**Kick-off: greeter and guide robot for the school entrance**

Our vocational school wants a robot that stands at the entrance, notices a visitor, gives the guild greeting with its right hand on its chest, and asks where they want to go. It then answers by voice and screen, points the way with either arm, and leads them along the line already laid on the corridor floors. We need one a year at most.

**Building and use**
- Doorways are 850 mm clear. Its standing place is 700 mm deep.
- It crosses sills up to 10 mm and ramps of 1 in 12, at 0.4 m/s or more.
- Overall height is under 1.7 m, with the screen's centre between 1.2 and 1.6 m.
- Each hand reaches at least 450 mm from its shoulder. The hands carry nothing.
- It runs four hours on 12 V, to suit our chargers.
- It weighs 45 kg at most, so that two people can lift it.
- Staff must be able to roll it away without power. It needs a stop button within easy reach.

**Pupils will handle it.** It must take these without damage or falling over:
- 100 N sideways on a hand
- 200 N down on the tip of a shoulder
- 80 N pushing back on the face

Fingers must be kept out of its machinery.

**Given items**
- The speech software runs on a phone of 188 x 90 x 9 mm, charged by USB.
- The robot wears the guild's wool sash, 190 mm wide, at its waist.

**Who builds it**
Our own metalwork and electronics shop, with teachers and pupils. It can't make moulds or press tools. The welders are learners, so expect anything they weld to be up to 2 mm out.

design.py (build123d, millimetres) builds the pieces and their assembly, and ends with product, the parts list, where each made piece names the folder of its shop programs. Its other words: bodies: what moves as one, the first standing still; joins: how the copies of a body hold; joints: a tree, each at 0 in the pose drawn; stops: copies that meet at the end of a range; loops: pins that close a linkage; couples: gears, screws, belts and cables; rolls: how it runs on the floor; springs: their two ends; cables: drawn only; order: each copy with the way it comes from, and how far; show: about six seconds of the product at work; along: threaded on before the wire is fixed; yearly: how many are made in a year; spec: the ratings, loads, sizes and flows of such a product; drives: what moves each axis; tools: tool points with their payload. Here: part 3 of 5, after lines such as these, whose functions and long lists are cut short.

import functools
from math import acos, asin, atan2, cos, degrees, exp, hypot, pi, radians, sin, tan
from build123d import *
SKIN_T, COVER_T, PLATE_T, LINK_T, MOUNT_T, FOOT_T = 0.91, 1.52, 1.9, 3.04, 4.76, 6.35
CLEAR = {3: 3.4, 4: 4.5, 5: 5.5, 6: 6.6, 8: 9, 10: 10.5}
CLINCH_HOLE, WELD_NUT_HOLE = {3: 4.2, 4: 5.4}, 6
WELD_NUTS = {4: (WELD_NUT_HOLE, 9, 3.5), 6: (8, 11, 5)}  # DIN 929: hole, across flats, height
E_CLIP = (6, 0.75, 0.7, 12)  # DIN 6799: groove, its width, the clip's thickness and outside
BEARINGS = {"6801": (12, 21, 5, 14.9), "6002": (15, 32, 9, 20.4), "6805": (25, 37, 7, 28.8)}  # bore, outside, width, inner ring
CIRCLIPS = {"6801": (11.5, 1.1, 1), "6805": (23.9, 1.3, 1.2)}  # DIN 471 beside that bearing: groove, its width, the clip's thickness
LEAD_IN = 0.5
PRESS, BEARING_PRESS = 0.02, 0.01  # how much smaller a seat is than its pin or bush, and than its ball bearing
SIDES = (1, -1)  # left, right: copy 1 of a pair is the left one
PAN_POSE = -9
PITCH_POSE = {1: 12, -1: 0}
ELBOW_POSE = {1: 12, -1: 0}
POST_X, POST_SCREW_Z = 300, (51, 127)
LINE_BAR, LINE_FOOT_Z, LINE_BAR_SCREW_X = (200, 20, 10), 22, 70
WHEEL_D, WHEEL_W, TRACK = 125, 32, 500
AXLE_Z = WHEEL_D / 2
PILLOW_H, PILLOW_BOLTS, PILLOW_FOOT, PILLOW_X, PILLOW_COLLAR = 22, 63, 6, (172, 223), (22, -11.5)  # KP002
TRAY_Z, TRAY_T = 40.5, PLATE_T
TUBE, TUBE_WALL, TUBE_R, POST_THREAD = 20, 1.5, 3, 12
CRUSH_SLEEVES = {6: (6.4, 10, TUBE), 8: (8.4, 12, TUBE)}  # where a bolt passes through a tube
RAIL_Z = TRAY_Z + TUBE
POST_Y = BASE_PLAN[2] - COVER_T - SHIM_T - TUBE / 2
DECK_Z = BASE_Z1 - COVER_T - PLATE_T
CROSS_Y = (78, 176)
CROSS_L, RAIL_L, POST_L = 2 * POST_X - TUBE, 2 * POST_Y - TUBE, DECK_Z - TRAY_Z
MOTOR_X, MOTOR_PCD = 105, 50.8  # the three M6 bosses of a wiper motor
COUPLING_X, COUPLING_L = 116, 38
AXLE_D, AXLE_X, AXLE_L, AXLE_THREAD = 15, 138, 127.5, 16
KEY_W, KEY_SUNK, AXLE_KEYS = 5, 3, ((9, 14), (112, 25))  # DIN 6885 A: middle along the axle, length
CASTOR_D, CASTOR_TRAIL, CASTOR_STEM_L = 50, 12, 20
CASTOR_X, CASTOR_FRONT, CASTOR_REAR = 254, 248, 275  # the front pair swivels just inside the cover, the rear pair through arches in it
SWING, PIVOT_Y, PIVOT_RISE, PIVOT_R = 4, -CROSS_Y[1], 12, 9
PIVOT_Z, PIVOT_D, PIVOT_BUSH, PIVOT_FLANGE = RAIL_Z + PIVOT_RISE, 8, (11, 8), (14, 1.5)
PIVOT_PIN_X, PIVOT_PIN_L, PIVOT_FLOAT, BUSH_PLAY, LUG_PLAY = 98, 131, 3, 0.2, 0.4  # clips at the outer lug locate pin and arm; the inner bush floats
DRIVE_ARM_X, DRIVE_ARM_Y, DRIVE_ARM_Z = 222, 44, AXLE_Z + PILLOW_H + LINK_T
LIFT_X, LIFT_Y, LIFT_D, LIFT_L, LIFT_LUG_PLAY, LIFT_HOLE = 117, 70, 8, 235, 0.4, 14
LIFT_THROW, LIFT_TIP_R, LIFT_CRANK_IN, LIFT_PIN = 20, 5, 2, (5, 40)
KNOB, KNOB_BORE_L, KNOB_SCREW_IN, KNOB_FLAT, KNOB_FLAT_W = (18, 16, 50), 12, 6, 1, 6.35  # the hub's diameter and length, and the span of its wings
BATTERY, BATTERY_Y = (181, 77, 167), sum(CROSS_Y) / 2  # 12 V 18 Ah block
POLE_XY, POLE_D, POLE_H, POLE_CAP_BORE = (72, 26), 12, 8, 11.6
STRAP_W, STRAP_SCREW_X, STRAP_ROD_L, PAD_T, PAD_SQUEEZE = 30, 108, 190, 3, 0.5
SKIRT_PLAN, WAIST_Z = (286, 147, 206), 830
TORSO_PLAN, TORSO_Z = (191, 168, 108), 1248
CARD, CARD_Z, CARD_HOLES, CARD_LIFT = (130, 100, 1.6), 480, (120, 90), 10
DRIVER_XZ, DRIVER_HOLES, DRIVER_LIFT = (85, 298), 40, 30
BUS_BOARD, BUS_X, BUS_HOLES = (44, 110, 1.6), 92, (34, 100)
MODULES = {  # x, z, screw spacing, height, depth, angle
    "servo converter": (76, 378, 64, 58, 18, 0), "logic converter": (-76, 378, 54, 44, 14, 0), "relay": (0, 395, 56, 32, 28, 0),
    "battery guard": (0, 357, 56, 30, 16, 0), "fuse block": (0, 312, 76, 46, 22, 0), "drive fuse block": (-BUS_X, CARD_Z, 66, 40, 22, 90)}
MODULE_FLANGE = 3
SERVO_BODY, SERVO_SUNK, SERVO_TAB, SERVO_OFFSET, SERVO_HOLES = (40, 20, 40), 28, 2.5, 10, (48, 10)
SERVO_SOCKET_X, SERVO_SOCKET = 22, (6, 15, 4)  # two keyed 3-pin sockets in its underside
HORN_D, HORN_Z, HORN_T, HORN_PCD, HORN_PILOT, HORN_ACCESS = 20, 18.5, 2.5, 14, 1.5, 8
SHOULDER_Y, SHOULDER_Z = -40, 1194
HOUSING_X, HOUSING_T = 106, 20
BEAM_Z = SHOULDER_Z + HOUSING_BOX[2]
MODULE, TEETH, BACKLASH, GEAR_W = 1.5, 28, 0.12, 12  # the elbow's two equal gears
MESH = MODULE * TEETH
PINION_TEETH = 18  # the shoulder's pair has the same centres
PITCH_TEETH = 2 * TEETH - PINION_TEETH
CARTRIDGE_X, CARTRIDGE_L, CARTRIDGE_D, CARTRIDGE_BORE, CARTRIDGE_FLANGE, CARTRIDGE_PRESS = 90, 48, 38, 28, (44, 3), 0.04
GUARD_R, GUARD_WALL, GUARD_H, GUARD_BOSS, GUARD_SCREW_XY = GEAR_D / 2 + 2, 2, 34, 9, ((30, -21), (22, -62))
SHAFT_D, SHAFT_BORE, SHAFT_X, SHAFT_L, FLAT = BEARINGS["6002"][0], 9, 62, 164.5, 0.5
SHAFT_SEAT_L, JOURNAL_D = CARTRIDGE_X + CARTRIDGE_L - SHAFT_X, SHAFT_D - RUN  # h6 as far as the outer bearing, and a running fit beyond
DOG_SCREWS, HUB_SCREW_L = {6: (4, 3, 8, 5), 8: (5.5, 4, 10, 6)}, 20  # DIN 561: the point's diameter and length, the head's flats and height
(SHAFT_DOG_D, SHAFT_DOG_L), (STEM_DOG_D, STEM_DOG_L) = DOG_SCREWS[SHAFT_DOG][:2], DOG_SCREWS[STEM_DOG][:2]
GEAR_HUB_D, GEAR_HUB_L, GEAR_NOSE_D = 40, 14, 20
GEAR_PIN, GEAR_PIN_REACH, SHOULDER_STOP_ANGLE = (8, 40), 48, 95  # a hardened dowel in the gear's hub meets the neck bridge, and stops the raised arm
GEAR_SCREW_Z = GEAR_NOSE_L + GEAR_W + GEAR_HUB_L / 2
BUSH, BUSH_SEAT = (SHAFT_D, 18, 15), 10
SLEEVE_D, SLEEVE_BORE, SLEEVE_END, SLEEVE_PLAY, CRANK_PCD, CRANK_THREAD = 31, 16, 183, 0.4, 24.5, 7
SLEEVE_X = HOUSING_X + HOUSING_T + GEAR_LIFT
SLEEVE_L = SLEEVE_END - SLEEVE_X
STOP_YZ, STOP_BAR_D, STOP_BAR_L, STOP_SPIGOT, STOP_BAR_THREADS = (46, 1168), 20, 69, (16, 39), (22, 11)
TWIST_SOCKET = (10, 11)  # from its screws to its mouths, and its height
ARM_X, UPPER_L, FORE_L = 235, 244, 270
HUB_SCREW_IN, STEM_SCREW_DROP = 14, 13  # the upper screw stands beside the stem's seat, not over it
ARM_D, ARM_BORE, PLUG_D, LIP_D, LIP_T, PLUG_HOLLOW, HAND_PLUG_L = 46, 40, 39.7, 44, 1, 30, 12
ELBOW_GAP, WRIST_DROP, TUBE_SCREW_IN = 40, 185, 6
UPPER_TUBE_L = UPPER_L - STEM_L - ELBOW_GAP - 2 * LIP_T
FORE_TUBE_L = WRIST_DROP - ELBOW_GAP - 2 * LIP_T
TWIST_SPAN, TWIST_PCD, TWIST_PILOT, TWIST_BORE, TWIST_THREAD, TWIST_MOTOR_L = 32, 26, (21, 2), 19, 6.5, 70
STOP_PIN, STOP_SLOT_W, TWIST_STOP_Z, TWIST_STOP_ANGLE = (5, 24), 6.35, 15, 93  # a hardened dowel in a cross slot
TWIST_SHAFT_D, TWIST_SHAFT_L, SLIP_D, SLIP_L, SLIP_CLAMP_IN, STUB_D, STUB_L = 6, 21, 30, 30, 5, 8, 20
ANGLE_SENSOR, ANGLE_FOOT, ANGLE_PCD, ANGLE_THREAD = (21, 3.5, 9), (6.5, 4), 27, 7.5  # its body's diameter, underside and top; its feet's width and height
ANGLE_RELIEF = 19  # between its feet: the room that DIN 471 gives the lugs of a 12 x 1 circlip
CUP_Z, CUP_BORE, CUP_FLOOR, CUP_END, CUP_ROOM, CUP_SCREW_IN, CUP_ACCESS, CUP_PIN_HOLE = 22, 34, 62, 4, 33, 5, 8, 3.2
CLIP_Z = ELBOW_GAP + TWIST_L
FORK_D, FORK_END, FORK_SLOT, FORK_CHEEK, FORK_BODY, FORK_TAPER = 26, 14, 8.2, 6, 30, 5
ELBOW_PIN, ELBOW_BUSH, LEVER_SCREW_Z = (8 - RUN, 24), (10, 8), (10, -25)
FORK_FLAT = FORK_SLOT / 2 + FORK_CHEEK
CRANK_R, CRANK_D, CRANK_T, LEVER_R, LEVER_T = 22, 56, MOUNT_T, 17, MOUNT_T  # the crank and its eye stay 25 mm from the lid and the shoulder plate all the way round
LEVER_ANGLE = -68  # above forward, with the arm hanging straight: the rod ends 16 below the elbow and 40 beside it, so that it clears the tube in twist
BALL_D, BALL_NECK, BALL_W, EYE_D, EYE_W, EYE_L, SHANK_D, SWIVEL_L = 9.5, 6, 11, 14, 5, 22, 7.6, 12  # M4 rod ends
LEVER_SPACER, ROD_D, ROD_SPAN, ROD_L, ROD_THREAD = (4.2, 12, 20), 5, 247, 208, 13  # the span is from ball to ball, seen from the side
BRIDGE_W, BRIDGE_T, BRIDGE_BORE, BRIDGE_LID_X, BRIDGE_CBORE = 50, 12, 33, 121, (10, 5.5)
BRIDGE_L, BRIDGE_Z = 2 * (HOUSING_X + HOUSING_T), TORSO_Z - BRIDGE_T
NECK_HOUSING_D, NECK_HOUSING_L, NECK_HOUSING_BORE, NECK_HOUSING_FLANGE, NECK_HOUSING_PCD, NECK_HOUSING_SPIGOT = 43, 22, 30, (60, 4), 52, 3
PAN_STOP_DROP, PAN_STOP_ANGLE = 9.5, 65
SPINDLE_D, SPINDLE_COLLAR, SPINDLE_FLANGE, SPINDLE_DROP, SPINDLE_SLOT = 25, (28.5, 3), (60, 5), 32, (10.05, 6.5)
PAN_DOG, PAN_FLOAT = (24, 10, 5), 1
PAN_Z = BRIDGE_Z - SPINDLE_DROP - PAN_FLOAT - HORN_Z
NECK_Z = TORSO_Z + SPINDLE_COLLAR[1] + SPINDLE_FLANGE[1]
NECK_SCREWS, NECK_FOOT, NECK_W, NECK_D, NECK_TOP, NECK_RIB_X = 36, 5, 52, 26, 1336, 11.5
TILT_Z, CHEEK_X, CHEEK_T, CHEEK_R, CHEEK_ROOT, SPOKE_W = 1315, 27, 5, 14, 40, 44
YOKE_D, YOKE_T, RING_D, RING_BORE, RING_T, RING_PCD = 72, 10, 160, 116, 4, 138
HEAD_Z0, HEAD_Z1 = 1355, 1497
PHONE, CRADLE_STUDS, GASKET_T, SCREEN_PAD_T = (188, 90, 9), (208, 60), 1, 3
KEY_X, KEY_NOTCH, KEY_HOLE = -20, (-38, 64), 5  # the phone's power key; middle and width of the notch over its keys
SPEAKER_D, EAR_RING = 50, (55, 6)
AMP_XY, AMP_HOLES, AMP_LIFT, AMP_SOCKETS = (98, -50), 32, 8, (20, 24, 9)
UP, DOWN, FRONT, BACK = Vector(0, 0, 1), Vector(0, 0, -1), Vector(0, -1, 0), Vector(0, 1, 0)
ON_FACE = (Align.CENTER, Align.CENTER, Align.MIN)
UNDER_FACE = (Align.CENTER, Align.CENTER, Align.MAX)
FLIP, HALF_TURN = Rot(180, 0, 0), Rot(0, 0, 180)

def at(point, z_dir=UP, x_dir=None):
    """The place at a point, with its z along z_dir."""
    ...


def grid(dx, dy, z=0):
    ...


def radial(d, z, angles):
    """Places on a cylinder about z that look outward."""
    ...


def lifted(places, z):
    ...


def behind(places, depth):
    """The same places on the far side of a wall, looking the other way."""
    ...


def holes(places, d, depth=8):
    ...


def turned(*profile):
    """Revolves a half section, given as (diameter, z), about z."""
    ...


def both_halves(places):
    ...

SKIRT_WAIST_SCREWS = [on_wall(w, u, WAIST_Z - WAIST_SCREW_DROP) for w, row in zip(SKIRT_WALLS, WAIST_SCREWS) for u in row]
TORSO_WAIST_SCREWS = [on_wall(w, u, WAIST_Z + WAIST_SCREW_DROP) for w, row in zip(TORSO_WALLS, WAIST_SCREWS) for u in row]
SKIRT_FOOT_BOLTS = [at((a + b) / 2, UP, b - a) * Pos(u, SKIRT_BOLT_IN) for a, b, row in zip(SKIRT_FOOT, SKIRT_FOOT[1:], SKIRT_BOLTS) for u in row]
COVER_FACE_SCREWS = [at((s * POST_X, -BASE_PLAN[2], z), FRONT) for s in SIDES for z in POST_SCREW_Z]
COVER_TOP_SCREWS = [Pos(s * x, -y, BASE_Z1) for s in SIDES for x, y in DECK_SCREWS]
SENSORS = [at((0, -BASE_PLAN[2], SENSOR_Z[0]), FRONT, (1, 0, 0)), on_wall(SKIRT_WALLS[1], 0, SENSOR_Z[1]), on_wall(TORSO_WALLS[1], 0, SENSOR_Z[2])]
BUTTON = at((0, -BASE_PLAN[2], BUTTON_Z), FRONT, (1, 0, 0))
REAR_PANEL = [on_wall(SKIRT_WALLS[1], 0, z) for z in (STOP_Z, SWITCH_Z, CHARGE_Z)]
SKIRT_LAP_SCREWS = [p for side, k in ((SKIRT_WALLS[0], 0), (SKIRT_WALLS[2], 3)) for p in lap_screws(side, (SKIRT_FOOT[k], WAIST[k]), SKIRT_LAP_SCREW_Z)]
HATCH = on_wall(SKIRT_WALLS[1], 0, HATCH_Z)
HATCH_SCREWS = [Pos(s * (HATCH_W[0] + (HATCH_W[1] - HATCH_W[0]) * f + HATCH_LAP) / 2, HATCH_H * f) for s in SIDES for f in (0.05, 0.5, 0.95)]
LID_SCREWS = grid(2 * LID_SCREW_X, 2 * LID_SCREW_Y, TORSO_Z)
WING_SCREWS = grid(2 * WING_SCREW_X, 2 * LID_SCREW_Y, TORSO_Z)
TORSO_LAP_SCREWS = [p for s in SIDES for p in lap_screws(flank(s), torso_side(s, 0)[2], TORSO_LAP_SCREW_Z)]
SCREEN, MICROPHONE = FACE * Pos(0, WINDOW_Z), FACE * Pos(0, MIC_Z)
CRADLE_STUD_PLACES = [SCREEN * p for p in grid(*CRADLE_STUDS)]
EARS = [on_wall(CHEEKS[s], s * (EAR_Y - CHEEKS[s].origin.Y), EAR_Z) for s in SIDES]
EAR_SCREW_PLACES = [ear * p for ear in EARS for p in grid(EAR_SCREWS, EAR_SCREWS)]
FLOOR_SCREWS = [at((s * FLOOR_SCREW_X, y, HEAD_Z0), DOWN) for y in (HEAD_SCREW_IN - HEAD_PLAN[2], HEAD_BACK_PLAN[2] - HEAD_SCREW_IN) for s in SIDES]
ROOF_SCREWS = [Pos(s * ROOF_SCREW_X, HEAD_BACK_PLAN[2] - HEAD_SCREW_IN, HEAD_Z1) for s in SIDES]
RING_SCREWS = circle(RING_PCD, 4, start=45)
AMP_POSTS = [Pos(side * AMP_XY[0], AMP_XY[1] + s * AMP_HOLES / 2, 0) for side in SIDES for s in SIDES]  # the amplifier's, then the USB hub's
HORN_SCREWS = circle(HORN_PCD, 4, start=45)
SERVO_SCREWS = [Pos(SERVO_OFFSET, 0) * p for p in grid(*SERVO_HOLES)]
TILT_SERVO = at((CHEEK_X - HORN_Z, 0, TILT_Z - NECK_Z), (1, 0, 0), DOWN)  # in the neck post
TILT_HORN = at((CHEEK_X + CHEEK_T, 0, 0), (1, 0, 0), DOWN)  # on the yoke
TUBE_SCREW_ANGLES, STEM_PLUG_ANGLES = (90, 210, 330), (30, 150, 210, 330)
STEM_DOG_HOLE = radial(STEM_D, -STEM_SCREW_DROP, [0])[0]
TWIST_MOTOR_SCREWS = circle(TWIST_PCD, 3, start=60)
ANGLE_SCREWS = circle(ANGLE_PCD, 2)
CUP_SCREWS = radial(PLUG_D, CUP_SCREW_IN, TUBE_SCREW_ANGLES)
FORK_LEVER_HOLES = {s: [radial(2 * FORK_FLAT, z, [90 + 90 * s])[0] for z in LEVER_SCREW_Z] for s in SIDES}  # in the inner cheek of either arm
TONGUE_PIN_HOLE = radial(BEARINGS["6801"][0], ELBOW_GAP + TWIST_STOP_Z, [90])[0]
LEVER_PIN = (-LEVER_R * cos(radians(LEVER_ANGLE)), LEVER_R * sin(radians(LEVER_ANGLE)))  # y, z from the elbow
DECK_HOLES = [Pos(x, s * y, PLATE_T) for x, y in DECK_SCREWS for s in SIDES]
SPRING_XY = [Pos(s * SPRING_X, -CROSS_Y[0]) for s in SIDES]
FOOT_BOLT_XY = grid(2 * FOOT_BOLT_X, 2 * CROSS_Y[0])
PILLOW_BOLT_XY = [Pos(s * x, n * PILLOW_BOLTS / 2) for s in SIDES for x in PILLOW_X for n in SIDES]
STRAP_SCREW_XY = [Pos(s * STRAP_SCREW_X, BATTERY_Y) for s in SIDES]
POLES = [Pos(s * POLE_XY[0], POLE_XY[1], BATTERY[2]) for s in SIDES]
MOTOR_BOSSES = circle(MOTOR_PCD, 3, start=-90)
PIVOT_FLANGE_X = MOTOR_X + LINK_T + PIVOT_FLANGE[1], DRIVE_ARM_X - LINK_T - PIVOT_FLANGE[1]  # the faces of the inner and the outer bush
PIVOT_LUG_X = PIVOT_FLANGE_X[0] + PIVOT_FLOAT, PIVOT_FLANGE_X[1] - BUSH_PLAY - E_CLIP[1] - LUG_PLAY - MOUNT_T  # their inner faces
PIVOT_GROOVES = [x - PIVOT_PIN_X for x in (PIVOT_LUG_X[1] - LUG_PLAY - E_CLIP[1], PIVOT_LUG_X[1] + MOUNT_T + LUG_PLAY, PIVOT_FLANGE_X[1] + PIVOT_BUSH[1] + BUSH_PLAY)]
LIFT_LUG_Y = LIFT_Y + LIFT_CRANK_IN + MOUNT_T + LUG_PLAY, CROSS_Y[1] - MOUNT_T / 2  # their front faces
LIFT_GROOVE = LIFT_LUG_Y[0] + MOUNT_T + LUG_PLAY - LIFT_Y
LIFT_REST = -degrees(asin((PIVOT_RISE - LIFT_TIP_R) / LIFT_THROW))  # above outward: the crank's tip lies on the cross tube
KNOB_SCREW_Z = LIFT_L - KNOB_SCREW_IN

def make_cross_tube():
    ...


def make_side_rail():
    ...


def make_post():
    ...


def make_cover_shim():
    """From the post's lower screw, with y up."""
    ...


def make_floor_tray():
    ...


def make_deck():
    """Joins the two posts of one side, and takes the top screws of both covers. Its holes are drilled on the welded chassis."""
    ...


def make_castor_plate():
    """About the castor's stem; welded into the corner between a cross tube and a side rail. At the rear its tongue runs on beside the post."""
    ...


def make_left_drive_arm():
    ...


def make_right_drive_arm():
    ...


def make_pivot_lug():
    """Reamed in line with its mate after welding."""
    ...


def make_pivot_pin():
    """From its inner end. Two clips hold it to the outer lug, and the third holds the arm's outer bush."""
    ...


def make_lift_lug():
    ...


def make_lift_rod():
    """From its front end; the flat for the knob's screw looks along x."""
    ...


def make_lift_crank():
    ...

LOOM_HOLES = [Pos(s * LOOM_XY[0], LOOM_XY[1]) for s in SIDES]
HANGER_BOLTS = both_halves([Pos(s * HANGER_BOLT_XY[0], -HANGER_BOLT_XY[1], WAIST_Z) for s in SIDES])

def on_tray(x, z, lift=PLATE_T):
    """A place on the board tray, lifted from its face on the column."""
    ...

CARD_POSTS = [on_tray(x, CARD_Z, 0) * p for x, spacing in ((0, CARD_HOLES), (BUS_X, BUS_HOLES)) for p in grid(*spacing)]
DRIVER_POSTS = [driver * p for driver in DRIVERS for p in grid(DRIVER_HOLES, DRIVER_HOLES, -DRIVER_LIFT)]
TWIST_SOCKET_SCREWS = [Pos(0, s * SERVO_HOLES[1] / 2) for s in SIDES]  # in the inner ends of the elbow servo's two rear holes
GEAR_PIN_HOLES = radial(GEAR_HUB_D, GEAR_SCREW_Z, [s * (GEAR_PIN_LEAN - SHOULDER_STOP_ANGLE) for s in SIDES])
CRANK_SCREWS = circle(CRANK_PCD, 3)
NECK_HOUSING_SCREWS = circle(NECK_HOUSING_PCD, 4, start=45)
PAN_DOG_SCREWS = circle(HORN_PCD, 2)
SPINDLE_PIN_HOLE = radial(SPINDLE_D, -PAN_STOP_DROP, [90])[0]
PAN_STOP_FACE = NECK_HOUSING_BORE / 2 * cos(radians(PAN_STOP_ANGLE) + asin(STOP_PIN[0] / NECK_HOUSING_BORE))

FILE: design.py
def make_neck_housing():
    """From the underside of the bridge, in whose bore it is piloted. It holds the lower 6805 bearing; the spindle's dowel meets the floor of its cross slot each way."""
    c, (_, outside, width, _), (flange, thick), end, pilot = LEAD_IN, BEARINGS["6805"], NECK_HOUSING_FLANGE, -NECK_HOUSING_L, BRIDGE_BORE - 0.04
    seat = outside - BEARING_PRESS
    with BuildPart() as housing:
        turned((NECK_HOUSING_BORE, NECK_HOUSING_SPIGOT), (pilot - c, NECK_HOUSING_SPIGOT), (pilot, NECK_HOUSING_SPIGOT - c / 2), (pilot, 0), (flange, 0), (flange, -thick), (NECK_HOUSING_D, -thick),
               (NECK_HOUSING_D, end + c), (NECK_HOUSING_D - 2 * c, end), (seat + 2 * c, end), (seat, end + c), (seat, end + width), (NECK_HOUSING_BORE, end + width))
        with Locations((0, PAN_STOP_FACE + NECK_HOUSING_D / 2, -PAN_STOP_DROP)):
            Box(flange, NECK_HOUSING_D, STOP_SLOT_W, mode=Mode.SUBTRACT)
        holes(NECK_HOUSING_SCREWS, CLEAR[4], thick)
    return housing.part


SPINDLE_L = NECK_Z - BRIDGE_Z


def make_neck_spindle():
    """From the underside of the bridge. Collar and circlip hold it in its two bearings; the dog on the servo's horn floats in the slot in its foot."""
    c, (collar, rise), (flange, _), (groove, wide, _), clip, end = LEAD_IN, SPINDLE_COLLAR, SPINDLE_FLANGE, CIRCLIPS["6805"], -NECK_HOUSING_L, -SPINDLE_DROP
    with BuildPart() as spindle:
        turned((0, end), (SPINDLE_D - 2 * c, end), (SPINDLE_D, end + c), (SPINDLE_D, clip - wide), (groove, clip - wide), (groove, clip), (SPINDLE_D, clip), (SPINDLE_D, BRIDGE_T),
               (collar, BRIDGE_T), (collar, BRIDGE_T + rise), (flange, BRIDGE_T + rise), (flange, SPINDLE_L - c), (flange - 2 * c, SPINDLE_L), (0, SPINDLE_L))
        with Locations((0, 0, end)):
            Box(flange, *SPINDLE_SLOT, align=ON_FACE, mode=Mode.SUBTRACT)
        holes([SPINDLE_PIN_HOLE], STOP_PIN[0] - PRESS, SPINDLE_D)
        holes(grid(NECK_SCREWS, NECK_SCREWS, SPINDLE_L), 3)
    return spindle.part


def make_pan_dog():
    with BuildPart() as dog:
        with BuildSketch():
            RectangleRounded(*PAN_DOG[:2], 1)
        extrude(amount=PAN_DOG[2])
        holes(PAN_DOG_SCREWS, CLEAR[3])
    return dog.part


# ---------------------------------------------------------------- standard parts

BUTTON_HEADS = {3: (5.7, 1.65, 2), 4: (7.6, 2.2, 2.5), 5: (9.5, 2.75, 3), 6: (10.5, 3.3, 4)}  # diameter, height, key
CAP_HEADS = {3: (5.5, 3, 2.5), 4: (7, 4, 3), 5: (8.5, 5, 4), 6: (10, 6, 5), 8: (13, 8, 6), 10: (16, 10, 8)}
NUTS = {3: (5.5, 2.4), 4: (7, 3.2), 5: (8, 4.7), 6: (10, 5.2), 8: (13, 6.8), 10: (16, 8.4)}  # across flats, height
LOCK_NUT_H = {3: 4, 4: 5, 5: 6.2, 6: 7, 8: 9.2, 10: 11.4}


def hexagon(across, z, height, mode=Mode.ADD):
    with BuildSketch(Plane.XY.offset(z)) as outline:
        RegularPolygon(across / 2, 6, major_radius=False)
    extrude(outline.sketch, height, mode=mode)


def shank(d, length):
    return (0, -length), (0.78 * d, -length), (d, 0.12 * d - length), (d, 0)


@functools.cache
def make_button_screw(d, length):
    head, high, key = BUTTON_HEADS[d]
    with BuildPart() as screw:
        turned(*shank(d, length), (head, 0), (head, 0.15 * high), (0.9 * head, 0.4 * high), (0.68 * head, 0.78 * high), (0.42 * head, high), (0, high))
        hexagon(key, 0.4 * high, high, Mode.SUBTRACT)
    return screw.part


@functools.cache
def make_cap_screw(d, length):
    head, high, key = CAP_HEADS[d]
    with BuildPart() as screw:
        turned(*shank(d, length), (head, 0), (head, 0.9 * high), (0.9 * head, high), (0, high))
        hexagon(key, 0.45 * high, high, Mode.SUBTRACT)
    return screw.part


@functools.cache
def make_flange_screw():  # ISO 7380-2 M4 x 6
    with BuildPart() as screw:
        add(make_button_screw(4, 6))
        Cylinder(4.7, 0.8, align=ON_FACE)
    return screw.part


def make_countersunk_screw(length):  # M3
    with BuildPart() as screw:
        turned(*shank(3, length)[:3], (3, -1.86), (6.72, 0), (0, 0))
        hexagon(2, -1.1, 2, Mode.SUBTRACT)
    return screw.part


def make_tapping_screw(d, length):
    with BuildPart() as screw:
        turned((0, -length), (0.2 * d, -length), (d, 0.8 * d - length), (d, 0), (1.9 * d, 0), (1.9 * d, 0.48 * d), (1.25 * d, 0.83 * d), (0, 0.83 * d))
        with Locations((0, 0, 0.4 * d)):
            for angle in (0, 90):
                Box(d, 0.2 * d, d, rotation=(0, 0, angle), align=ON_FACE, mode=Mode.SUBTRACT)
    return screw.part


def make_set_screw(d, length):
    with BuildPart() as screw:
        turned(*shank(d, length), (0, 0))
        hexagon(d / 2, -2, 2, Mode.SUBTRACT)
    return screw.part


def make_shoulder_screw(d, length, thread, thread_l):
    with BuildPart() as screw:
        turned((0, -length - thread_l), (thread - 1, -length - thread_l), (thread, 0.5 - length - thread_l), (thread, -length), (d - 0.04, -length), (d - 0.04, 0),
               (d + 4, 0), (d + 4, 0.7 * d), (d + 3, 0.75 * d), (0, 0.75 * d))
        hexagon(max(3, d / 2), 0.35 * d, d, Mode.SUBTRACT)
    return screw.part


def make_dog_screw(d, length):  # DIN 561
    point, point_l, across, high = DOG_SCREWS[d]
    with BuildPart() as screw:
        turned((0, -length), (point - 0.65, -length), (point - 0.05, 0.3 - length), (point - 0.05, point_l - length), (d, point_l - length), (d, 0), (0, 0))
        hexagon(across, 0, high)
    return screw.part


@functools.cache
def make_nut(d, across=None, high=None):
    across, high = (across, high) if across else NUTS[d]
    with BuildPart() as nut:
        hexagon(across, 0, high)
        holes([Pos()], d, high)
    return nut.part


def make_lock_nut(d):
    across, high = NUTS[d]
    with BuildPart() as nut:
        hexagon(across, 0, high)
        with Locations((0, 0, high)):
            Cone(0.47 * across, 0.4 * across, LOCK_NUT_H[d] - high, align=ON_FACE)
        holes([Pos()], d, LOCK_NUT_H[d])
    return nut.part


@functools.cache
def make_weld_nut(d=4):
    hole, across, high = WELD_NUTS[d]
    with BuildPart() as nut:
        hexagon(across, 0, high)
        Cylinder(hole / 2 - 0.02, 0.55, align=UNDER_FACE)
        holes([Pos()], d)
    return nut.part


@functools.cache
def make_e_clip():
    """Open towards x."""
    groove, _, thick, outside = E_CLIP
    with BuildPart() as clip:
        add(make_ring(groove, outside, thick))
        with Locations((outside / 2, 0)):
            Box(outside, 0.88 * groove, 4, mode=Mode.SUBTRACT)
    return clip.part


def make_circlip(bearing):
    groove, _, thick = CIRCLIPS[bearing]
    with BuildPart() as clip:
        add(make_ring(groove, BEARINGS[bearing][3], thick))
        with Locations((groove / 2, 0)):
            Box(6, 1.5, 4, mode=Mode.SUBTRACT)
    return clip.part


def make_pivot_bush():
    (d, length), (flange, thick), bore = PIVOT_BUSH, PIVOT_FLANGE, PIVOT_D
    with BuildPart() as bush:
        turned((bore, 0), (flange, 0), (flange, thick), (d + PRESS, thick), (d + PRESS, length), (bore, length))
    return bush.part


@functools.cache
def make_ring(bore, outside, length):
    """A washer, spacer, bush, standoff or inner ring."""
    with BuildPart() as ring:
        Cylinder(outside / 2, length, align=ON_FACE)
        holes([Pos()], bore, length)
    return ring.part


def make_insert(d, length):
    with BuildPart() as insert:
        turned((d, 0), (d + 1, 0), (d + 1, -length), (d, -length))
    return insert.part


def make_clinch_nut(d):
    body, high = {3: (6.3, 1.5), 4: (7.9, 2)}[d]
    with BuildPart() as nut:
        turned((d, -0.9), (CLINCH_HOLE[d], -0.9), (CLINCH_HOLE[d], 0), (body, 0), (body, high), (d, high))
    return nut.part


def make_rod(d, length, align):
    with BuildPart() as rod:
        Cylinder(d / 2, length, align=align)
    return rod.part


def make_key(length):
    with BuildPart() as key:
        with BuildSketch():
            SlotOverall(length, KEY_W)
        extrude(amount=KEY_W)
    return key.part


def make_inner_ring(name):
    bore, _, width, ring = BEARINGS[name]
    return make_ring(bore, ring, width)


def make_outer_ring(name):
    _, outside, width, ring = BEARINGS[name]
    with BuildPart() as outer:
        turned((ring + 0.1, 0.3), (outside - 3, 0.3), (outside - 3, 0), (outside, 0), (outside, width), (outside - 3, width), (outside - 3, width - 0.3), (ring + 0.1, width - 0.3))
    return outer.part


def make_grommet(hole, panel):
    """The panel lies from z = 0 down."""
    with BuildPart() as grommet:
        turned((hole - 6, 2), (hole + 4, 2), (hole + 6, 0), (hole, 0), (hole, -panel), (hole + 6, -panel), (hole + 4, -panel - 2), (hole - 6, -panel - 2))
    return grommet.part


# ---------------------------------------------------------------- bought units


def make_wheel_motor():
    """From the face of its bosses; the motor's can stands up."""
    with BuildPart() as motor:
        turned((0, -44), (56, -44), (78, -38), (78, -12), (60, -8), (20, -8), (20, 4), (10.1, 4), (10.1, -20), (0, -20))
        with Locations(*MOTOR_BOSSES):
            Cylinder(7, 14, align=UNDER_FACE)
        with Locations(at((30, -26, -26), BACK)):
            Cylinder(13, 80, align=ON_FACE)
        with Locations(at((30, 50, -26), BACK)):
            Cylinder(30, 88, align=ON_FACE)
        with Locations(at((30, 138, -26), BACK)):
            Cone(28, 12, 9, align=ON_FACE)
        with Locations((-18, 30, -26)):  # socket
            Box(22, 30, 16)
        holes(MOTOR_BOSSES, 6, 13)
    return motor.part


def make_wheel_motor_shaft():
    with BuildPart() as shaft:
        turned((0, -20), (10, -20), (10, 27.5), (9, 28), (0, 28))
        with Locations((0, 4.7, 19)):
            Box(3, 3, 14)
    return shaft.part


def make_coupling():
    with BuildPart() as coupling:
        turned((10, 0), (30, 0), (30, 15), (27, 15), (27, 23), (30, 23), (30, COUPLING_L), (AXLE_D, COUPLING_L), (AXLE_D, 20), (10, 20))
        with Locations((0, 4.9, 0)):
            Box(3, 3, 20, align=ON_FACE, mode=Mode.SUBTRACT)
        with Locations((0, 7.3, COUPLING_L)):
            Box(KEY_W, KEY_W, COUPLING_L - 20, align=UNDER_FACE, mode=Mode.SUBTRACT)
    return coupling.part


def make_pillow_block():
    with BuildPart() as block:
        with BuildSketch():
            Circle(21)
            with Locations((0, -PILLOW_H / 2)):
                Rectangle(38, PILLOW_H)
            with Locations((0, PILLOW_FOOT / 2 - PILLOW_H)):
                Rectangle(80, PILLOW_FOOT)
        extrude(amount=8, both=True)
        holes([Pos()], 22.1)
        holes([Pos()], 26.1, 4.05)
        holes([at((s * PILLOW_BOLTS / 2, -PILLOW_H, 0), FRONT) for s in SIDES], 7)
    return block.part


def make_pillow_insert():
    with BuildPart() as insert:
        d, z = PILLOW_COLLAR
        turned((AXLE_D, z - 3.5), (d, z - 3.5), (d, -4), (26, -4), (26, 4), (d, 4), (d, 11), (AXLE_D, 11))
        holes(radial(d, z, [0]), 4, 5)
    return insert.part


def make_wheel():
    w, bore = WHEEL_W / 2, AXLE_D + 0.02
    half = [(bore, w), (36, w), (40, 4), (88, 4), (92, w), (WHEEL_D - 8, w), (WHEEL_D, w - 4)]
    with BuildPart() as wheel:
        turned(*half, *[(d, -z) for d, z in half[::-1]])
        with Locations((0, 7.3, 0)):
            Box(KEY_W, KEY_W, WHEEL_W, mode=Mode.SUBTRACT)
    return wheel.part


CASTOR_AXLE = (0, CASTOR_TRAIL, CASTOR_D / 2 - RAIL_Z)


def make_castor_stem():
    with BuildPart() as stem:
        turned((0, CASTOR_STEM_L), (9, CASTOR_STEM_L), (10, CASTOR_STEM_L - 0.5), (10, 0), (26, 0), (26, -3), (10, -3), (10, -7.1), (16, -7.1), (16, -9), (0, -9))
    return stem.part


def make_castor_fork():
    _, y, z = CASTOR_AXLE
    with BuildPart() as fork:
        turned((10.1, -3), (36, -3), (36, -7), (10.1, -7))
        with BuildSketch(Plane.YZ.offset(10.5), Plane.YZ.offset(-12.5)):
            Polygon((-12, -6), (12, -6), (y + 7, z), (y + 3, z - 6), (y - 5, z - 5), align=None)
        extrude(amount=2)
        with Locations(at(CASTOR_AXLE, (1, 0, 0))):
            Cylinder(3, 27)
    return fork.part


def make_castor_wheel():
    half = [(6.1, 10.3), (14, 10.3), (14, 9), (CASTOR_D - 6, 9), (CASTOR_D, 6)]
    with BuildPart() as wheel:
        turned(*half, *[(d, -z) for d, z in half[::-1]])
    return wheel.part


@functools.cache
def make_servo():
    length, width, high = SERVO_BODY
    with BuildPart() as servo:
        with BuildSketch(Plane.XY.offset(-SERVO_SUNK)):
            with Locations((SERVO_OFFSET, 0)):
                RectangleRounded(length, width, 1.5)
        extrude(amount=high)
        with Locations((SERVO_OFFSET, 0, 0)):
            Box(SERVO_HOLES[0] + 6, width - 2, SERVO_TAB, align=ON_FACE)
        with Locations((0, 0, high - SERVO_SUNK)):
            Cylinder(5, 1.5, align=ON_FACE)
        holes(SERVO_SCREWS, CLEAR[3])
        holes([Pos(0, 0, 13.5)], 6.05, 9.5)
        with Locations((SERVO_SOCKET_X, 0, -SERVO_SUNK)):
            Box(*SERVO_SOCKET, align=ON_FACE, mode=Mode.SUBTRACT)
    return servo.part


@functools.cache
def make_servo_horn():
    with BuildPart() as horn:
        turned((0, 4), (6, 4), (6, 13.6), (9, 13.6), (9, HORN_Z - HORN_T), (HORN_D, HORN_Z - HORN_T), (HORN_D, HORN_Z), (0, HORN_Z))
        holes(lifted(HORN_SCREWS, HORN_Z), 3, HORN_T)
    return horn.part


def make_twist_motor():
    pilot, sunk = TWIST_PILOT
    with BuildPart() as motor:
        turned((6.05, -sunk), (pilot, -sunk), (pilot, 0), (32, 0), (32, 38), (28, 38), (28, TWIST_MOTOR_L), (0, TWIST_MOTOR_L), (0, 10), (6.05, 10))
        holes(TWIST_MOTOR_SCREWS, 3, 9)
    return motor.part


def make_twist_motor_shaft():
    with BuildPart() as shaft:
        turned(*shank(TWIST_SHAFT_D, TWIST_SHAFT_L)[:3], (TWIST_SHAFT_D, 10), (0, 10))
        with Locations((TWIST_SHAFT_D - FLAT, 0, -TWIST_SHAFT_L)):
            Box(TWIST_SHAFT_D, TWIST_SHAFT_D, 12, align=ON_FACE, mode=Mode.SUBTRACT)
    return shaft.part


def make_slip_coupling():
    """The forearm's hub is below, the motor's above; the friction discs lie between them."""
    hub = 2 * SLIP_CLAMP_IN
    with BuildPart() as coupling:
        turned((STUB_D, 0), (SLIP_D - 6, 0), (SLIP_D - 6, hub), (SLIP_D, hub), (SLIP_D, SLIP_L - hub), (SLIP_D - 6, SLIP_L - hub), (SLIP_D - 6, SLIP_L),
               (TWIST_SHAFT_D, SLIP_L), (TWIST_SHAFT_D, SLIP_L / 2), (STUB_D, SLIP_L / 2))
    return coupling.part


def make_angle_sensor():
    """It stands on two feet, over the tongue's circlip."""
    (d, under, top), (wide, high) = ANGLE_SENSOR, ANGLE_FOOT
    with BuildPart() as sensor:
        with BuildSketch():
            SlotCenterToCenter(ANGLE_PCD, wide)
            Circle(ANGLE_RELIEF / 2, mode=Mode.SUBTRACT)
        extrude(amount=high)
        with Locations((0, 0, under)):
            Cylinder(d / 2, top - under, align=ON_FACE)
        holes([Pos()], STUB_D + 4.1, top)
        holes(ANGLE_SCREWS, CLEAR[3])
    return sensor.part


def make_angle_rotor():
    _, under, top = ANGLE_SENSOR
    with BuildPart() as rotor:
        with BuildSketch(Plane.XY.offset(under)):
            Circle(STUB_D / 2 + 2)
            Circle(STUB_D / 2 + 0.01, mode=Mode.SUBTRACT)
            with Locations((STUB_D / 2 - FLAT + 0.01, 0)):
                Rectangle(1, STUB_D / 2, align=(Align.MIN, Align.CENTER))
        extrude(amount=top - under)
    return rotor.part


def make_lift_knob():
    """From its mouth; its wings lie along y."""
    d, length, span = KNOB
    with BuildPart() as knob:
        Cylinder(d / 2, length, align=ON_FACE)
        with BuildSketch(Plane.YZ):
            with Locations((0, length + 2)):
                SlotOverall(span, length)
        extrude(amount=3, both=True)
        holes([Pos()], LIFT_D + 0.03, KNOB_BORE_L)
        holes(radial(d, KNOB_BORE_L - KNOB_SCREW_IN, [0]), 4, d / 2)
    return knob.part


def make_twist_socket():
    """Where the twist motor's small plug, which passes through the shoulder shaft, meets the loom."""
    with BuildPart() as socket:
        with Locations((6.5, 0, 0)):
            Box(20, 18, MODULE_FLANGE, align=ON_FACE)
        with Locations((TWIST_SOCKET[0], 0, 0)):
            Box(11, 18, TWIST_SOCKET[1], align=ON_FACE)
        holes(TWIST_SOCKET_SCREWS, CLEAR[3])
    return socket.part


@functools.cache
def make_rod_ball():
    with BuildPart() as ball:
        Sphere(BALL_D / 2)
        Cylinder(BALL_NECK / 2, BALL_W)
        holes([Pos()], 4.05)
    return ball.part


def rod_eye(bores):
    """The shank points to -z; bores: diameter, middle and half length of each step inside it."""
    with BuildPart() as eye:
        Cylinder(EYE_D / 2, EYE_W, rotation=(0, 90, 0))
        turned((0, -5.5), (4.6, -5.5), (SHANK_D, -11), (SHANK_D, -EYE_L), (0, -EYE_L))
        Sphere(BALL_D / 2 + 0.03, rotation=(0, 90, 0), mode=Mode.SUBTRACT)
        for d, z, half in bores:
            holes([Pos(0, 0, z)], d, half)
    return eye.part


def make_rod_eye():
    return rod_eye([(4, -EYE_L, 10)])


def make_swivel_eye():
    return rod_eye([(3.7, -EYE_L, 4), (5.8, 5.1 - EYE_L, 1.15)])


def make_swivel():
    end = -EYE_L - SWIVEL_L
    with BuildPart() as swivel:
        turned((0, 6.2 - EYE_L), (5.7, 6.2 - EYE_L), (5.7, 4 - EYE_L), (3.64, 4 - EYE_L), (3.64, -EYE_L - 0.05), (SHANK_D, -EYE_L - 0.05), (SHANK_D, end), (4, end), (4, end + 9), (0, end + 9))
    return swivel.part


def make_battery():
    with BuildPart() as battery:
        with BuildSketch():
            RectangleRounded(*BATTERY[:2], 4)
        extrude(amount=BATTERY[2])
        with Locations(*POLES):
            Cylinder(POLE_D / 2, POLE_H, align=ON_FACE)
    return battery.part


def make_pole_cap():
    with BuildPart() as cap:
        turned((POLE_CAP_BORE, 0), (POLE_D + 4, 0), (POLE_D + 4, POLE_H + 2), (9, 2 * POLE_H), (5.2, 2 * POLE_H), (5.2, POLE_H), (POLE_CAP_BORE, POLE_H))
    return cap.part


def make_motor_driver():
    with BuildPart() as driver:
        Box(50, 50, 1.6, align=ON_FACE)
        Box(50, 30, 3, align=UNDER_FACE)
        with GridLocations(1, 5.7, 1, 6):  # fins
            Box(50, 1.5, 23, align=UNDER_FACE)
        with Locations((0, -19, 1.6)):  # terminals
            Box(30, 9, 12, align=ON_FACE)
        with Locations((0, 19, 1.6)):  # signal header
            Box(12, 6, 9, align=ON_FACE)
        with Locations((-7, 0, 1.6), (7, 0, 1.6)):
            Box(10, 12, 4.4, align=ON_FACE)
        with Locations((19, 0, 1.6)):
            Cylinder(5, 13, align=ON_FACE)
        holes(grid(DRIVER_HOLES, DRIVER_HOLES), 3.2)
    return driver.part


def make_module(name, ribs):
    span, tall, deep = MODULES[name][2:5]
    with BuildPart() as module:
        Box(span + 10, 16, MODULE_FLANGE, align=ON_FACE)
        Box(span - 12, tall, deep, align=ON_FACE)
        with Locations((0, 0, deep)):
            with GridLocations((span - 12) / ribs, 1, ribs, 1):  # fins, fuses or the relay's can
                Box(0.45 * (span - 12) / ribs, 0.7 * tall, 6, align=ON_FACE)
        holes([Pos(s * span / 2, 0) for s in SIDES], CLEAR[4])
    return module.part


def make_panel_part(thread, length, *front):
    """A part with a threaded barrel behind the panel, and this section in front of it."""
    with BuildPart() as part:
        turned((0, -length), (thread, -length), (thread, 0), *front)
    return part.part


def make_line_bar():
    length, width, high = LINE_BAR
    with BuildPart() as bar:
        Box(length, width, high - 3, align=UNDER_FACE)
        with GridLocations(24, 1, 8, 1):
            Box(10, 6, high, align=UNDER_FACE)
        holes([Pos(s * LINE_BAR_SCREW_X, 0) for s in SIDES], 3, 6.5)
    return bar.part


def make_phone():
    with BuildPart() as phone:
        with BuildSketch():
            RectangleRounded(*PHONE[:2], 8)
        extrude(amount=-PHONE[2])
        with Locations((KEY_X, PHONE[1] / 2, -PHONE[2] / 2)):  # power key
            Box(10, 1.2, 2.4)
    return phone.part


def make_speaker():
    with BuildPart() as speaker:
        turned((0, -3), (14, -3), (42, 0), (SPEAKER_D, 0), (SPEAKER_D, -2), (44, -2), (24, -7), (24, -12), (0, -12))
    return speaker.part


def make_head_module():
    """The amplifier or the USB hub."""
    with BuildPart() as module:
        Box(26, AMP_HOLES + 8, 1.6, align=ON_FACE)
        Box(*AMP_SOCKETS, align=ON_FACE)
        holes([Pos(0, s * AMP_HOLES / 2) for s in SIDES], 3.2)
    return module.part


# ---------------------------------------------------------------- where the copies stand


def sideways(s, x, y, z, angle=90, way=1):
    """A place on side s whose z looks outward (way 1) or inward (-1); its x lies at an angle from the back towards up."""
    return at((s * x, y, z), (s * way, 0, 0), (0, cos(radians(angle)), sin(radians(angle))))


def pair(place):
    return [place(s) for s in SIDES]


def on_each(places, pattern):
    return [place * p for place in places for p in pattern]


def on_axle(x):
    return pair(lambda s: at((s * x, 0, AXLE_Z), (s, 0, 0), (0, s, 0)))


def on_shoulder(x, angle, way=1):
    return pair(lambda s: sideways(s, x, SHOULDER_Y, SHOULDER_Z, angle[s], way))


def crank_angle(elbow):
    """The crank's angle above forward that gives this bend, with the arm hanging and not twisted."""
    ahead, up = LEVER_R * cos(radians(LEVER_ANGLE + elbow)), LEVER_R * sin(radians(LEVER_ANGLE + elbow)) - UPPER_L
    far = hypot(ahead, up)
    return degrees(atan2(up, ahead) + acos((CRANK_R ** 2 + far ** 2 - ROD_SPAN ** 2) / (2 * CRANK_R * far)))


TRAY_UNDER = TRAY_Z - TRAY_T
CROSS_TUBES = [at((-CROSS_L / 2, s * y, TRAY_Z + TUBE / 2), (1, 0, 0), BACK) for y in CROSS_Y for s in SIDES]
SIDE_RAILS = both_halves([at((POST_X, -RAIL_L / 2, TRAY_Z + TUBE / 2), BACK, DOWN)])

POSTS = both_halves(pair(lambda s: Pos(s * POST_X, -POST_Y, TRAY_Z)))
SHIMS = both_halves(pair(lambda s: at((s * POST_X, -POST_Y - TUBE / 2, POST_SCREW_Z[0]), FRONT, (1, 0, 0))))
DECKS, BATTERY_PLACE = both_halves([Pos(0, 0, DECK_Z)]), Pos(0, BATTERY_Y, TRAY_Z)
MOTORS, AXLES = on_axle(MOTOR_X), on_axle(AXLE_X)
MOTOR_SCREWS = on_each(on_axle(MOTOR_X + LINK_T), MOTOR_BOSSES)
PILLOWS = [on_axle(x)[k] * HALF_TURN for k in range(2) for x in PILLOW_X]
PILLOW_NUTS = behind(PILLOW_BOLT_XY, LINK_T + PILLOW_FOOT - DRIVE_ARM_Z)
PIVOT_BUSHES = [sideways(s, x, PIVOT_Y, PIVOT_Z, way=way) for s in SIDES for x, way in zip(PIVOT_FLANGE_X, (-1, 1))]
PIVOT_LUGS = [sideways(s, x, PIVOT_Y, PIVOT_Z) for s in SIDES for x in PIVOT_LUG_X]
PIVOT_PINS = pair(lambda s: sideways(s, PIVOT_PIN_X, PIVOT_Y, PIVOT_Z, 0))
PIVOT_CLIPS = on_each(PIVOT_PINS, [Pos(0, 0, z) for z in PIVOT_GROOVES])
LIFT_LUGS = [at((s * LIFT_X, y, PIVOT_Z), BACK, UP) for s in SIDES for y in LIFT_LUG_Y]
LIFT_RODS = pair(lambda s: at((s * LIFT_X, LIFT_Y, PIVOT_Z), BACK, UP))
LIFT_CRANKS = [rod * Pos(0, 0, LIFT_CRANK_IN) * Rot(0, 0, s * (90 - LIFT_REST)) for s, rod in zip(SIDES, LIFT_RODS)]
LIFT_PINS = on_each(LIFT_CRANKS, [Pos(LIFT_THROW, 0, MOUNT_T) * FLIP])
LIFT_CLIPS, KNOBS = on_each(LIFT_RODS, [Pos(0, 0, LIFT_GROOVE) * HALF_TURN]), lifted(LIFT_RODS, LIFT_L - KNOB_BORE_L)
KNOB_SCREWS = on_each(LIFT_RODS, radial(LIFT_D + 2 * (6 - KNOB_FLAT), KNOB_SCREW_Z, [0]))
SPRINGS = lifted(SPRING_XY, DRIVE_ARM_Z)
PILLOW_SET_SCREWS = on_each(PILLOWS, radial(AXLE_D + 2 * 4, PILLOW_COLLAR[1], [0]))
WHEEL_WASHERS = on_axle((TRACK + WHEEL_W) / 2)
CASTORS = [Pos(s * CASTOR_X, y, RAIL_Z) for y in (-CASTOR_FRONT, CASTOR_REAR) for s in SIDES]
PLATE_OVER = Pos(0, 0, MOUNT_T) * FLIP
CASTOR_PLATES = [CASTORS[2], CASTORS[0] * PLATE_OVER, CASTORS[1] * HALF_TURN, CASTORS[3] * HALF_TURN * PLATE_OVER]
CASTOR_WHEELS = on_each(CASTORS, [at(CASTOR_AXLE, (1, 0, 0))])
CASTOR_HOODS = pair(lambda s: Pos(s * CASTOR_X, 0, 0) * HALF_TURN)
STRAP_Z = TRAY_Z + BATTERY[2] + PAD_T - PAD_SQUEEZE
STRAP_NUTS = lifted(STRAP_SCREW_XY, TRAY_Z) + behind(STRAP_SCREW_XY, -TRAY_UNDER) + lifted(STRAP_SCREW_XY, STRAP_Z + COVER_T)
CARD_PLACE, BUS_PLACE = (on_tray(x, CARD_Z, CARD_LIFT) for x in (0, BUS_X))
BOARD_SCREWS = lifted(CARD_POSTS, CARD_LIFT + CARD[2]) + lifted(DRIVER_POSTS, DRIVER_LIFT + 1.6)
HANGERS, HANGER_NUTS, HANGER_WASHERS = both_halves([Pos()]), behind(HANGER_BOLTS, PLATE_T), lifted(HANGER_BOLTS, PLATE_T)
LOOM_GROMMETS = lifted(LOOM_HOLES, WAIST_Z + PLATE_T), lifted(LOOM_HOLES, BEAM_Z)

# A shoulder's gears: the angle of one tooth of each, and of the pinion that meshes with it
PITCH_TOOTH = {s: 90 - PITCH_POSE[s] for s in SIDES}
CRANK_TOOTH = {s: 180 - PITCH_POSE[s] - crank_angle(ELBOW_POSE[s]) for s in SIDES}
HOUSING_OUT = HOUSING_X + HOUSING_T
HOUSINGS = pair(lambda s: at((min(s * HOUSING_X, s * HOUSING_OUT), SHOULDER_Y, SHOULDER_Z), (1, 0, 0), BACK))
PITCH_SERVOS = pair(lambda s: sideways(s, HOUSING_X, SHOULDER_Y + MESH, SHOULDER_Z, 0, -1))
ELBOW_SERVOS = pair(lambda s: sideways(s, HOUSING_OUT, SHOULDER_Y, SHOULDER_Z - MESH, 0))
PITCH_HORNS = pair(lambda s: sideways(s, HOUSING_X, SHOULDER_Y + MESH, SHOULDER_Z, 180 + (180 - PITCH_TEETH * PITCH_TOOTH[s]) / PINION_TEETH, -1))
ELBOW_HORNS = pair(lambda s: sideways(s, HOUSING_OUT, SHOULDER_Y, SHOULDER_Z - MESH, 180 / TEETH - CRANK_TOOTH[s]))
ARM_SERVOS, ARM_HORNS = ([p for both in zip(*rows) for p in both] for rows in ((PITCH_SERVOS, ELBOW_SERVOS), (PITCH_HORNS, ELBOW_HORNS)))
ARM_SERVO_SCREWS = on_each(lifted(ARM_SERVOS, SERVO_TAB), SERVO_SCREWS)
PINIONS = lifted(ARM_HORNS, HORN_Z)
PINION_SCREWS = on_each(lifted(PINIONS, GEAR_W - HORN_PILOT), HORN_SCREWS)
CARTRIDGES = pair(lambda s: sideways(s, CARTRIDGE_X, SHOULDER_Y, SHOULDER_Z))
SHOULDER_BEARINGS = on_each(CARTRIDGES, [Pos(0, 0, BEARINGS["6002"][2]) * FLIP, Pos(0, 0, CARTRIDGE_L - BEARINGS["6002"][2])])
SHAFTS, PITCH_GEARS = on_shoulder(SHAFT_X, PITCH_TOOTH), on_shoulder(CARTRIDGE_X, PITCH_TOOTH, -1)
GEAR_SET_SCREWS = on_each(PITCH_GEARS, radial(SHAFT_D + 2 * (HUB_SCREW_L - SHAFT_DOG_L), GEAR_SCREW_Z, [0]))
SHOULDER_STOPS = lifted([gear * hole for gear, hole in zip(PITCH_GEARS, GEAR_PIN_HOLES)], GEAR_PIN_REACH - GEAR_HUB_D / 2 - GEAR_PIN[1])
TWIST_SOCKETS = pair(lambda s: sideways(s, HOUSING_X, SHOULDER_Y + SERVO_OFFSET + SERVO_HOLES[0] / 2, SHOULDER_Z - MESH, 0, -1))
SOCKET_SCREWS = on_each(lifted(TWIST_SOCKETS, MODULE_FLANGE), TWIST_SOCKET_SCREWS)
SLEEVES, CRANKS = on_shoulder(SLEEVE_X, CRANK_TOOTH), on_shoulder(SLEEVE_END, CRANK_TOOTH)
BUSHES = on_each(SLEEVES, [Pos(0, 0, BUSH_SEAT) * FLIP, Pos(0, 0, SLEEVE_L - BUSH_SEAT)])
CRANK_SCREW_PLACES = on_each(lifted(CRANKS, CRANK_T), CRANK_SCREWS)
GUARDS = pair(lambda s: sideways(s, HOUSING_OUT, SHOULDER_Y, SHOULDER_Z, 0))
GUARD_SCREW_PLACES = [guard * Pos(x, s * y, GUARD_H) for s, guard in zip(SIDES, GUARDS) for x, y in GUARD_SCREW_XY]
STOP_BARS = pair(lambda s: sideways(s, HOUSING_OUT, *STOP_YZ, 0))
STOPS = lifted(STOP_BARS, STOP_BAR_L)

# Arms: frames at the shoulder and at the elbow, before and after it; the right stem is turned half round
UPPER = {s: Pos(s * ARM_X, SHOULDER_Y, SHOULDER_Z) * Rot(-PITCH_POSE[s], 0, 0) for s in SIDES}
ELBOW = {s: UPPER[s] * Pos(0, 0, -UPPER_L) for s in SIDES}
FORE = {s: ELBOW[s] * Rot(-ELBOW_POSE[s], 0, 0) for s in SIDES}
STEMS, TONGUES, FORKS = [UPPER[1], UPPER[-1] * HALF_TURN], pair(ELBOW.get), pair(FORE.get)
HUBS = on_shoulder(ARM_X, PITCH_TOOTH)
HUB_SCREWS = on_each(HUBS, radial(JOURNAL_D + 2 * (HUB_SCREW_L - SHAFT_DOG_L), -HUB_SCREW_IN, [0]))
STEM_SCREWS = on_each(STEMS, lifted([STEM_DOG_HOLE], HUB_SCREW_L - STEM_DOG_L))
TWIST_HOUSINGS, CUPS, TWIST_MOTORS = (lifted(TONGUES, ELBOW_GAP + z) for z in (0, CUP_Z, CUP_Z + CUP_FLOOR))
TWIST_BEARINGS = on_each(TWIST_HOUSINGS, [Pos(), Pos(0, 0, TWIST_SPAN)])
TWIST_STOPS = on_each(TONGUES, lifted([TONGUE_PIN_HOLE], -BEARINGS["6801"][0]))
TWIST_SCREWS = on_each(behind(TWIST_MOTORS, CUP_END), TWIST_MOTOR_SCREWS)
ANGLE_SENSORS = lifted(TONGUES, CLIP_Z)
ANGLE_SCREW_PLACES = on_each(ANGLE_SENSORS, lifted(ANGLE_SCREWS, ANGLE_FOOT[1]))
CUP_SCREW_PLACES = on_each(CUPS, CUP_SCREWS)
UPPER_TUBES, FORE_TUBES = lifted(TONGUES, ELBOW_GAP + LIP_T), lifted(FORKS, LIP_T - WRIST_DROP)
UPPER_TUBE_SCREWS = on_each(UPPER_TUBES, radial(ARM_D, TUBE_SCREW_IN, TUBE_SCREW_ANGLES))
STEM_PLUG_SCREWS = on_each(UPPER_TUBES, radial(ARM_D, UPPER_TUBE_L - TUBE_SCREW_IN, STEM_PLUG_ANGLES))
FORE_TUBE_SCREWS = on_each(FORE_TUBES, [p for z in (TUBE_SCREW_IN, FORE_TUBE_L - TUBE_SCREW_IN) for p in radial(ARM_D, z, TUBE_SCREW_ANGLES)])
HAND_INSERTS = on_each(FORE_TUBES, radial(PLUG_D - 0.4, TUBE_SCREW_IN, TUBE_SCREW_ANGLES))
ELBOW_BUSHES = on_each(FORKS, radial(FORK_SLOT, 0, (0, 180)))
ELBOW_PINS = on_each(TONGUES, [at((-ELBOW_PIN[1] / 2, 0, 0), (1, 0, 0))])
LEVERS = pair(lambda s: FORE[s] * at((-s * (FORK_FLAT + LEVER_T / 2) - LEVER_T / 2, 0, 0), (1, 0, 0), BACK))
LEVER_SCREWS = [FORE[s] * p for s in SIDES for p in lifted(FORK_LEVER_HOLES[s], LEVER_T)]
LEVER_SPACERS = pair(lambda s: FORE[s] * at((-s * (FORK_FLAT + LEVER_T), *LEVER_PIN), (-s, 0, 0)))
CRANK_PINS = on_each(CRANKS, [Pos(CRANK_R, 0, CRANK_T)])
TOP_BALLS, FOOT_BALLS = lifted(CRANK_PINS, BALL_W / 2), lifted(LEVER_SPACERS, LEVER_SPACER[2] + BALL_W / 2)
ROD_TOPS, ROD_FEET = (
    [at(a.position, a.position - b.position, (a.position - b.position).cross(BACK)) for a, b in zip(*ends)] for ends in ((TOP_BALLS, FOOT_BALLS), (FOOT_BALLS, TOP_BALLS)))
ROD_NUTS = [p for both in zip(behind(ROD_TOPS, EYE_L), behind(ROD_FEET, EYE_L + SWIVEL_L)) for p in both]

# Neck and head
HEAD = Rot(0, 0, PAN_POSE)
SPINDLE, POST, YOKE, HEAD_FLOOR = (HEAD * Pos(0, 0, z) for z in (BRIDGE_Z, NECK_Z, TILT_Z, HEAD_Z0))
PAN_SERVO, NECK_BEARINGS = Pos(0, 0, PAN_Z), [Pos(0, 0, z) for z in (TORSO_Z - BEARINGS["6805"][2], BRIDGE_Z - NECK_HOUSING_L)]
PAN_DOG_PLACE = HEAD * PAN_SERVO * Pos(0, 0, HORN_Z)
PAN_STOP = SPINDLE * SPINDLE_PIN_HOLE * Pos(0, 0, (NECK_HOUSING_D - SPINDLE_D) / 2 - STOP_PIN[1])
POST_SCREWS = on_each([POST], grid(NECK_SCREWS, NECK_SCREWS, NECK_FOOT))
TILT_SERVO_SCREWS = on_each([POST * TILT_SERVO], lifted(SERVO_SCREWS, SERVO_TAB))
YOKE_SCREWS = on_each([YOKE * TILT_HORN], HORN_SCREWS)
IDLER_INSERT = YOKE * at((-NECK_W / 2, 0, 0), (-1, 0, 0))
IDLER_L = CHEEK_X + CHEEK_T - NECK_W / 2
RING_SCREW_PLACES = behind(on_each([HEAD_FLOOR], RING_SCREWS), RING_T)
HEAD_SCREWS = on_each([HEAD], FLOOR_SCREWS + ROOF_SCREWS)
FLOOR_NUTS = on_each([HEAD_FLOOR], lifted(RING_SCREWS, COVER_T))
HEAD_NUTS = behind(HEAD_SCREWS, 2 * COVER_T)
AMP_STANDOFFS = on_each([HEAD_FLOOR], AMP_POSTS)
HEAD_EARS = on_each([HEAD], EARS)
EAR_SCREWS_INSIDE = behind(on_each([HEAD], EAR_SCREW_PLACES), COVER_T)
STUDS = behind(on_each([HEAD], CRADLE_STUD_PLACES), 0)
CRADLE = HEAD * SCREEN * Pos(0, 0, -COVER_T)
PHONE_PLACE = CRADLE * Pos(0, 0, -0.7 * GASKET_T)

# Shell screws and panel parts
FACE_SCREWS, COVER_SCREWS = both_halves(COVER_FACE_SCREWS), both_halves(COVER_TOP_SCREWS)
SKIRT_BOLTS_UNDER = behind(both_halves(SKIRT_FOOT_BOLTS), COVER_T)
SKIRT_NUTS = lifted(both_halves(SKIRT_FOOT_BOLTS), SKIN_T)
SKIRT_SCREWS, TORSO_SCREWS = both_halves(SKIRT_WAIST_SCREWS), both_halves(TORSO_WAIST_SCREWS)
WAIST_NUTS = behind(SKIRT_SCREWS + TORSO_SCREWS, SKIN_T + PLATE_T)
LID_NUTS = behind(both_halves([p for p in LID_SCREWS + WING_SCREWS if p.position.Y < 0]), SKIN_T)
SEAM_SCREWS = on_each([HALF_TURN], SKIRT_LAP_SCREWS + TORSO_LAP_SCREWS)
SEAM_NUTS = behind(SEAM_SCREWS, 2 * SKIN_T)
HATCH_PLACE = HALF_TURN * HATCH
HATCH_SCREW_PLACES = on_each([HATCH_PLACE], lifted(HATCH_SCREWS, SKIN_T))
HATCH_NUTS = behind(HATCH_SCREW_PLACES, 2 * SKIN_T)
SENSOR_NUTS = behind(SENSORS[:1], COVER_T) + behind(SENSORS[1:], SKIN_T)
PANEL = on_each([HALF_TURN], REAR_PANEL)
M12_NUTS = behind([BUTTON, HEAD * MICROPHONE], COVER_T)


def copies(piece, places):
    return [place * piece for place in places]


if __name__ == "__main__":
    assembly = Compound(children=[
        Pos(0, 0, TRAY_UNDER) * make_floor_tray(),  # Floor tray-1
        *copies(make_cross_tube(), CROSS_TUBES),  # Cross tube
        *copies(make_side_rail(), SIDE_RAILS),  # Side rail
        *copies(make_post(), POSTS),  # Post
        *copies(make_cover_shim(), SHIMS),  # Cover shim
        *copies(make_deck(), DECKS),  # Deck
        *copies(make_weld_nut(), behind(on_each(DECKS, DECK_HOLES), PLATE_T)),  # Deck nut
        *copies(make_ring(*CRUSH_SLEEVES[6]), lifted(SPRING_XY, TRAY_Z)),  # Spring post sleeve
        *copies(make_ring(*CRUSH_SLEEVES[8]), lifted(FOOT_BOLT_XY, TRAY_Z)),  # Foot sleeve
        *copies(make_castor_plate(), CASTOR_PLATES),  # Castor plate
        *copies(make_pivot_lug(), PIVOT_LUGS),  # Pivot lug
        *copies(make_lift_lug(), LIFT_LUGS),  # Lift lug
        *copies(make_lift_rod(), LIFT_RODS),  # Lift rod
        *copies(make_lift_crank(), LIFT_CRANKS),  # Lift crank
        *copies(make_rod(*LIFT_PIN, ON_FACE), LIFT_PINS),  # Lift pin
        *copies(make_e_clip(), LIFT_CLIPS),  # Lift clip
        *copies(make_lift_knob(), KNOBS),  # Lift knob
        *copies(make_set_screw(4, 6), KNOB_SCREWS),  # Knob screw
        Pos() * make_left_drive_arm(),  # Left drive arm-1
        Pos() * make_right_drive_arm(),  # Right drive arm-1
        *copies(make_pivot_bush(), PIVOT_BUSHES),  # Pivot bush
        *copies(make_pivot_pin(), PIVOT_PINS),  # Pivot pin
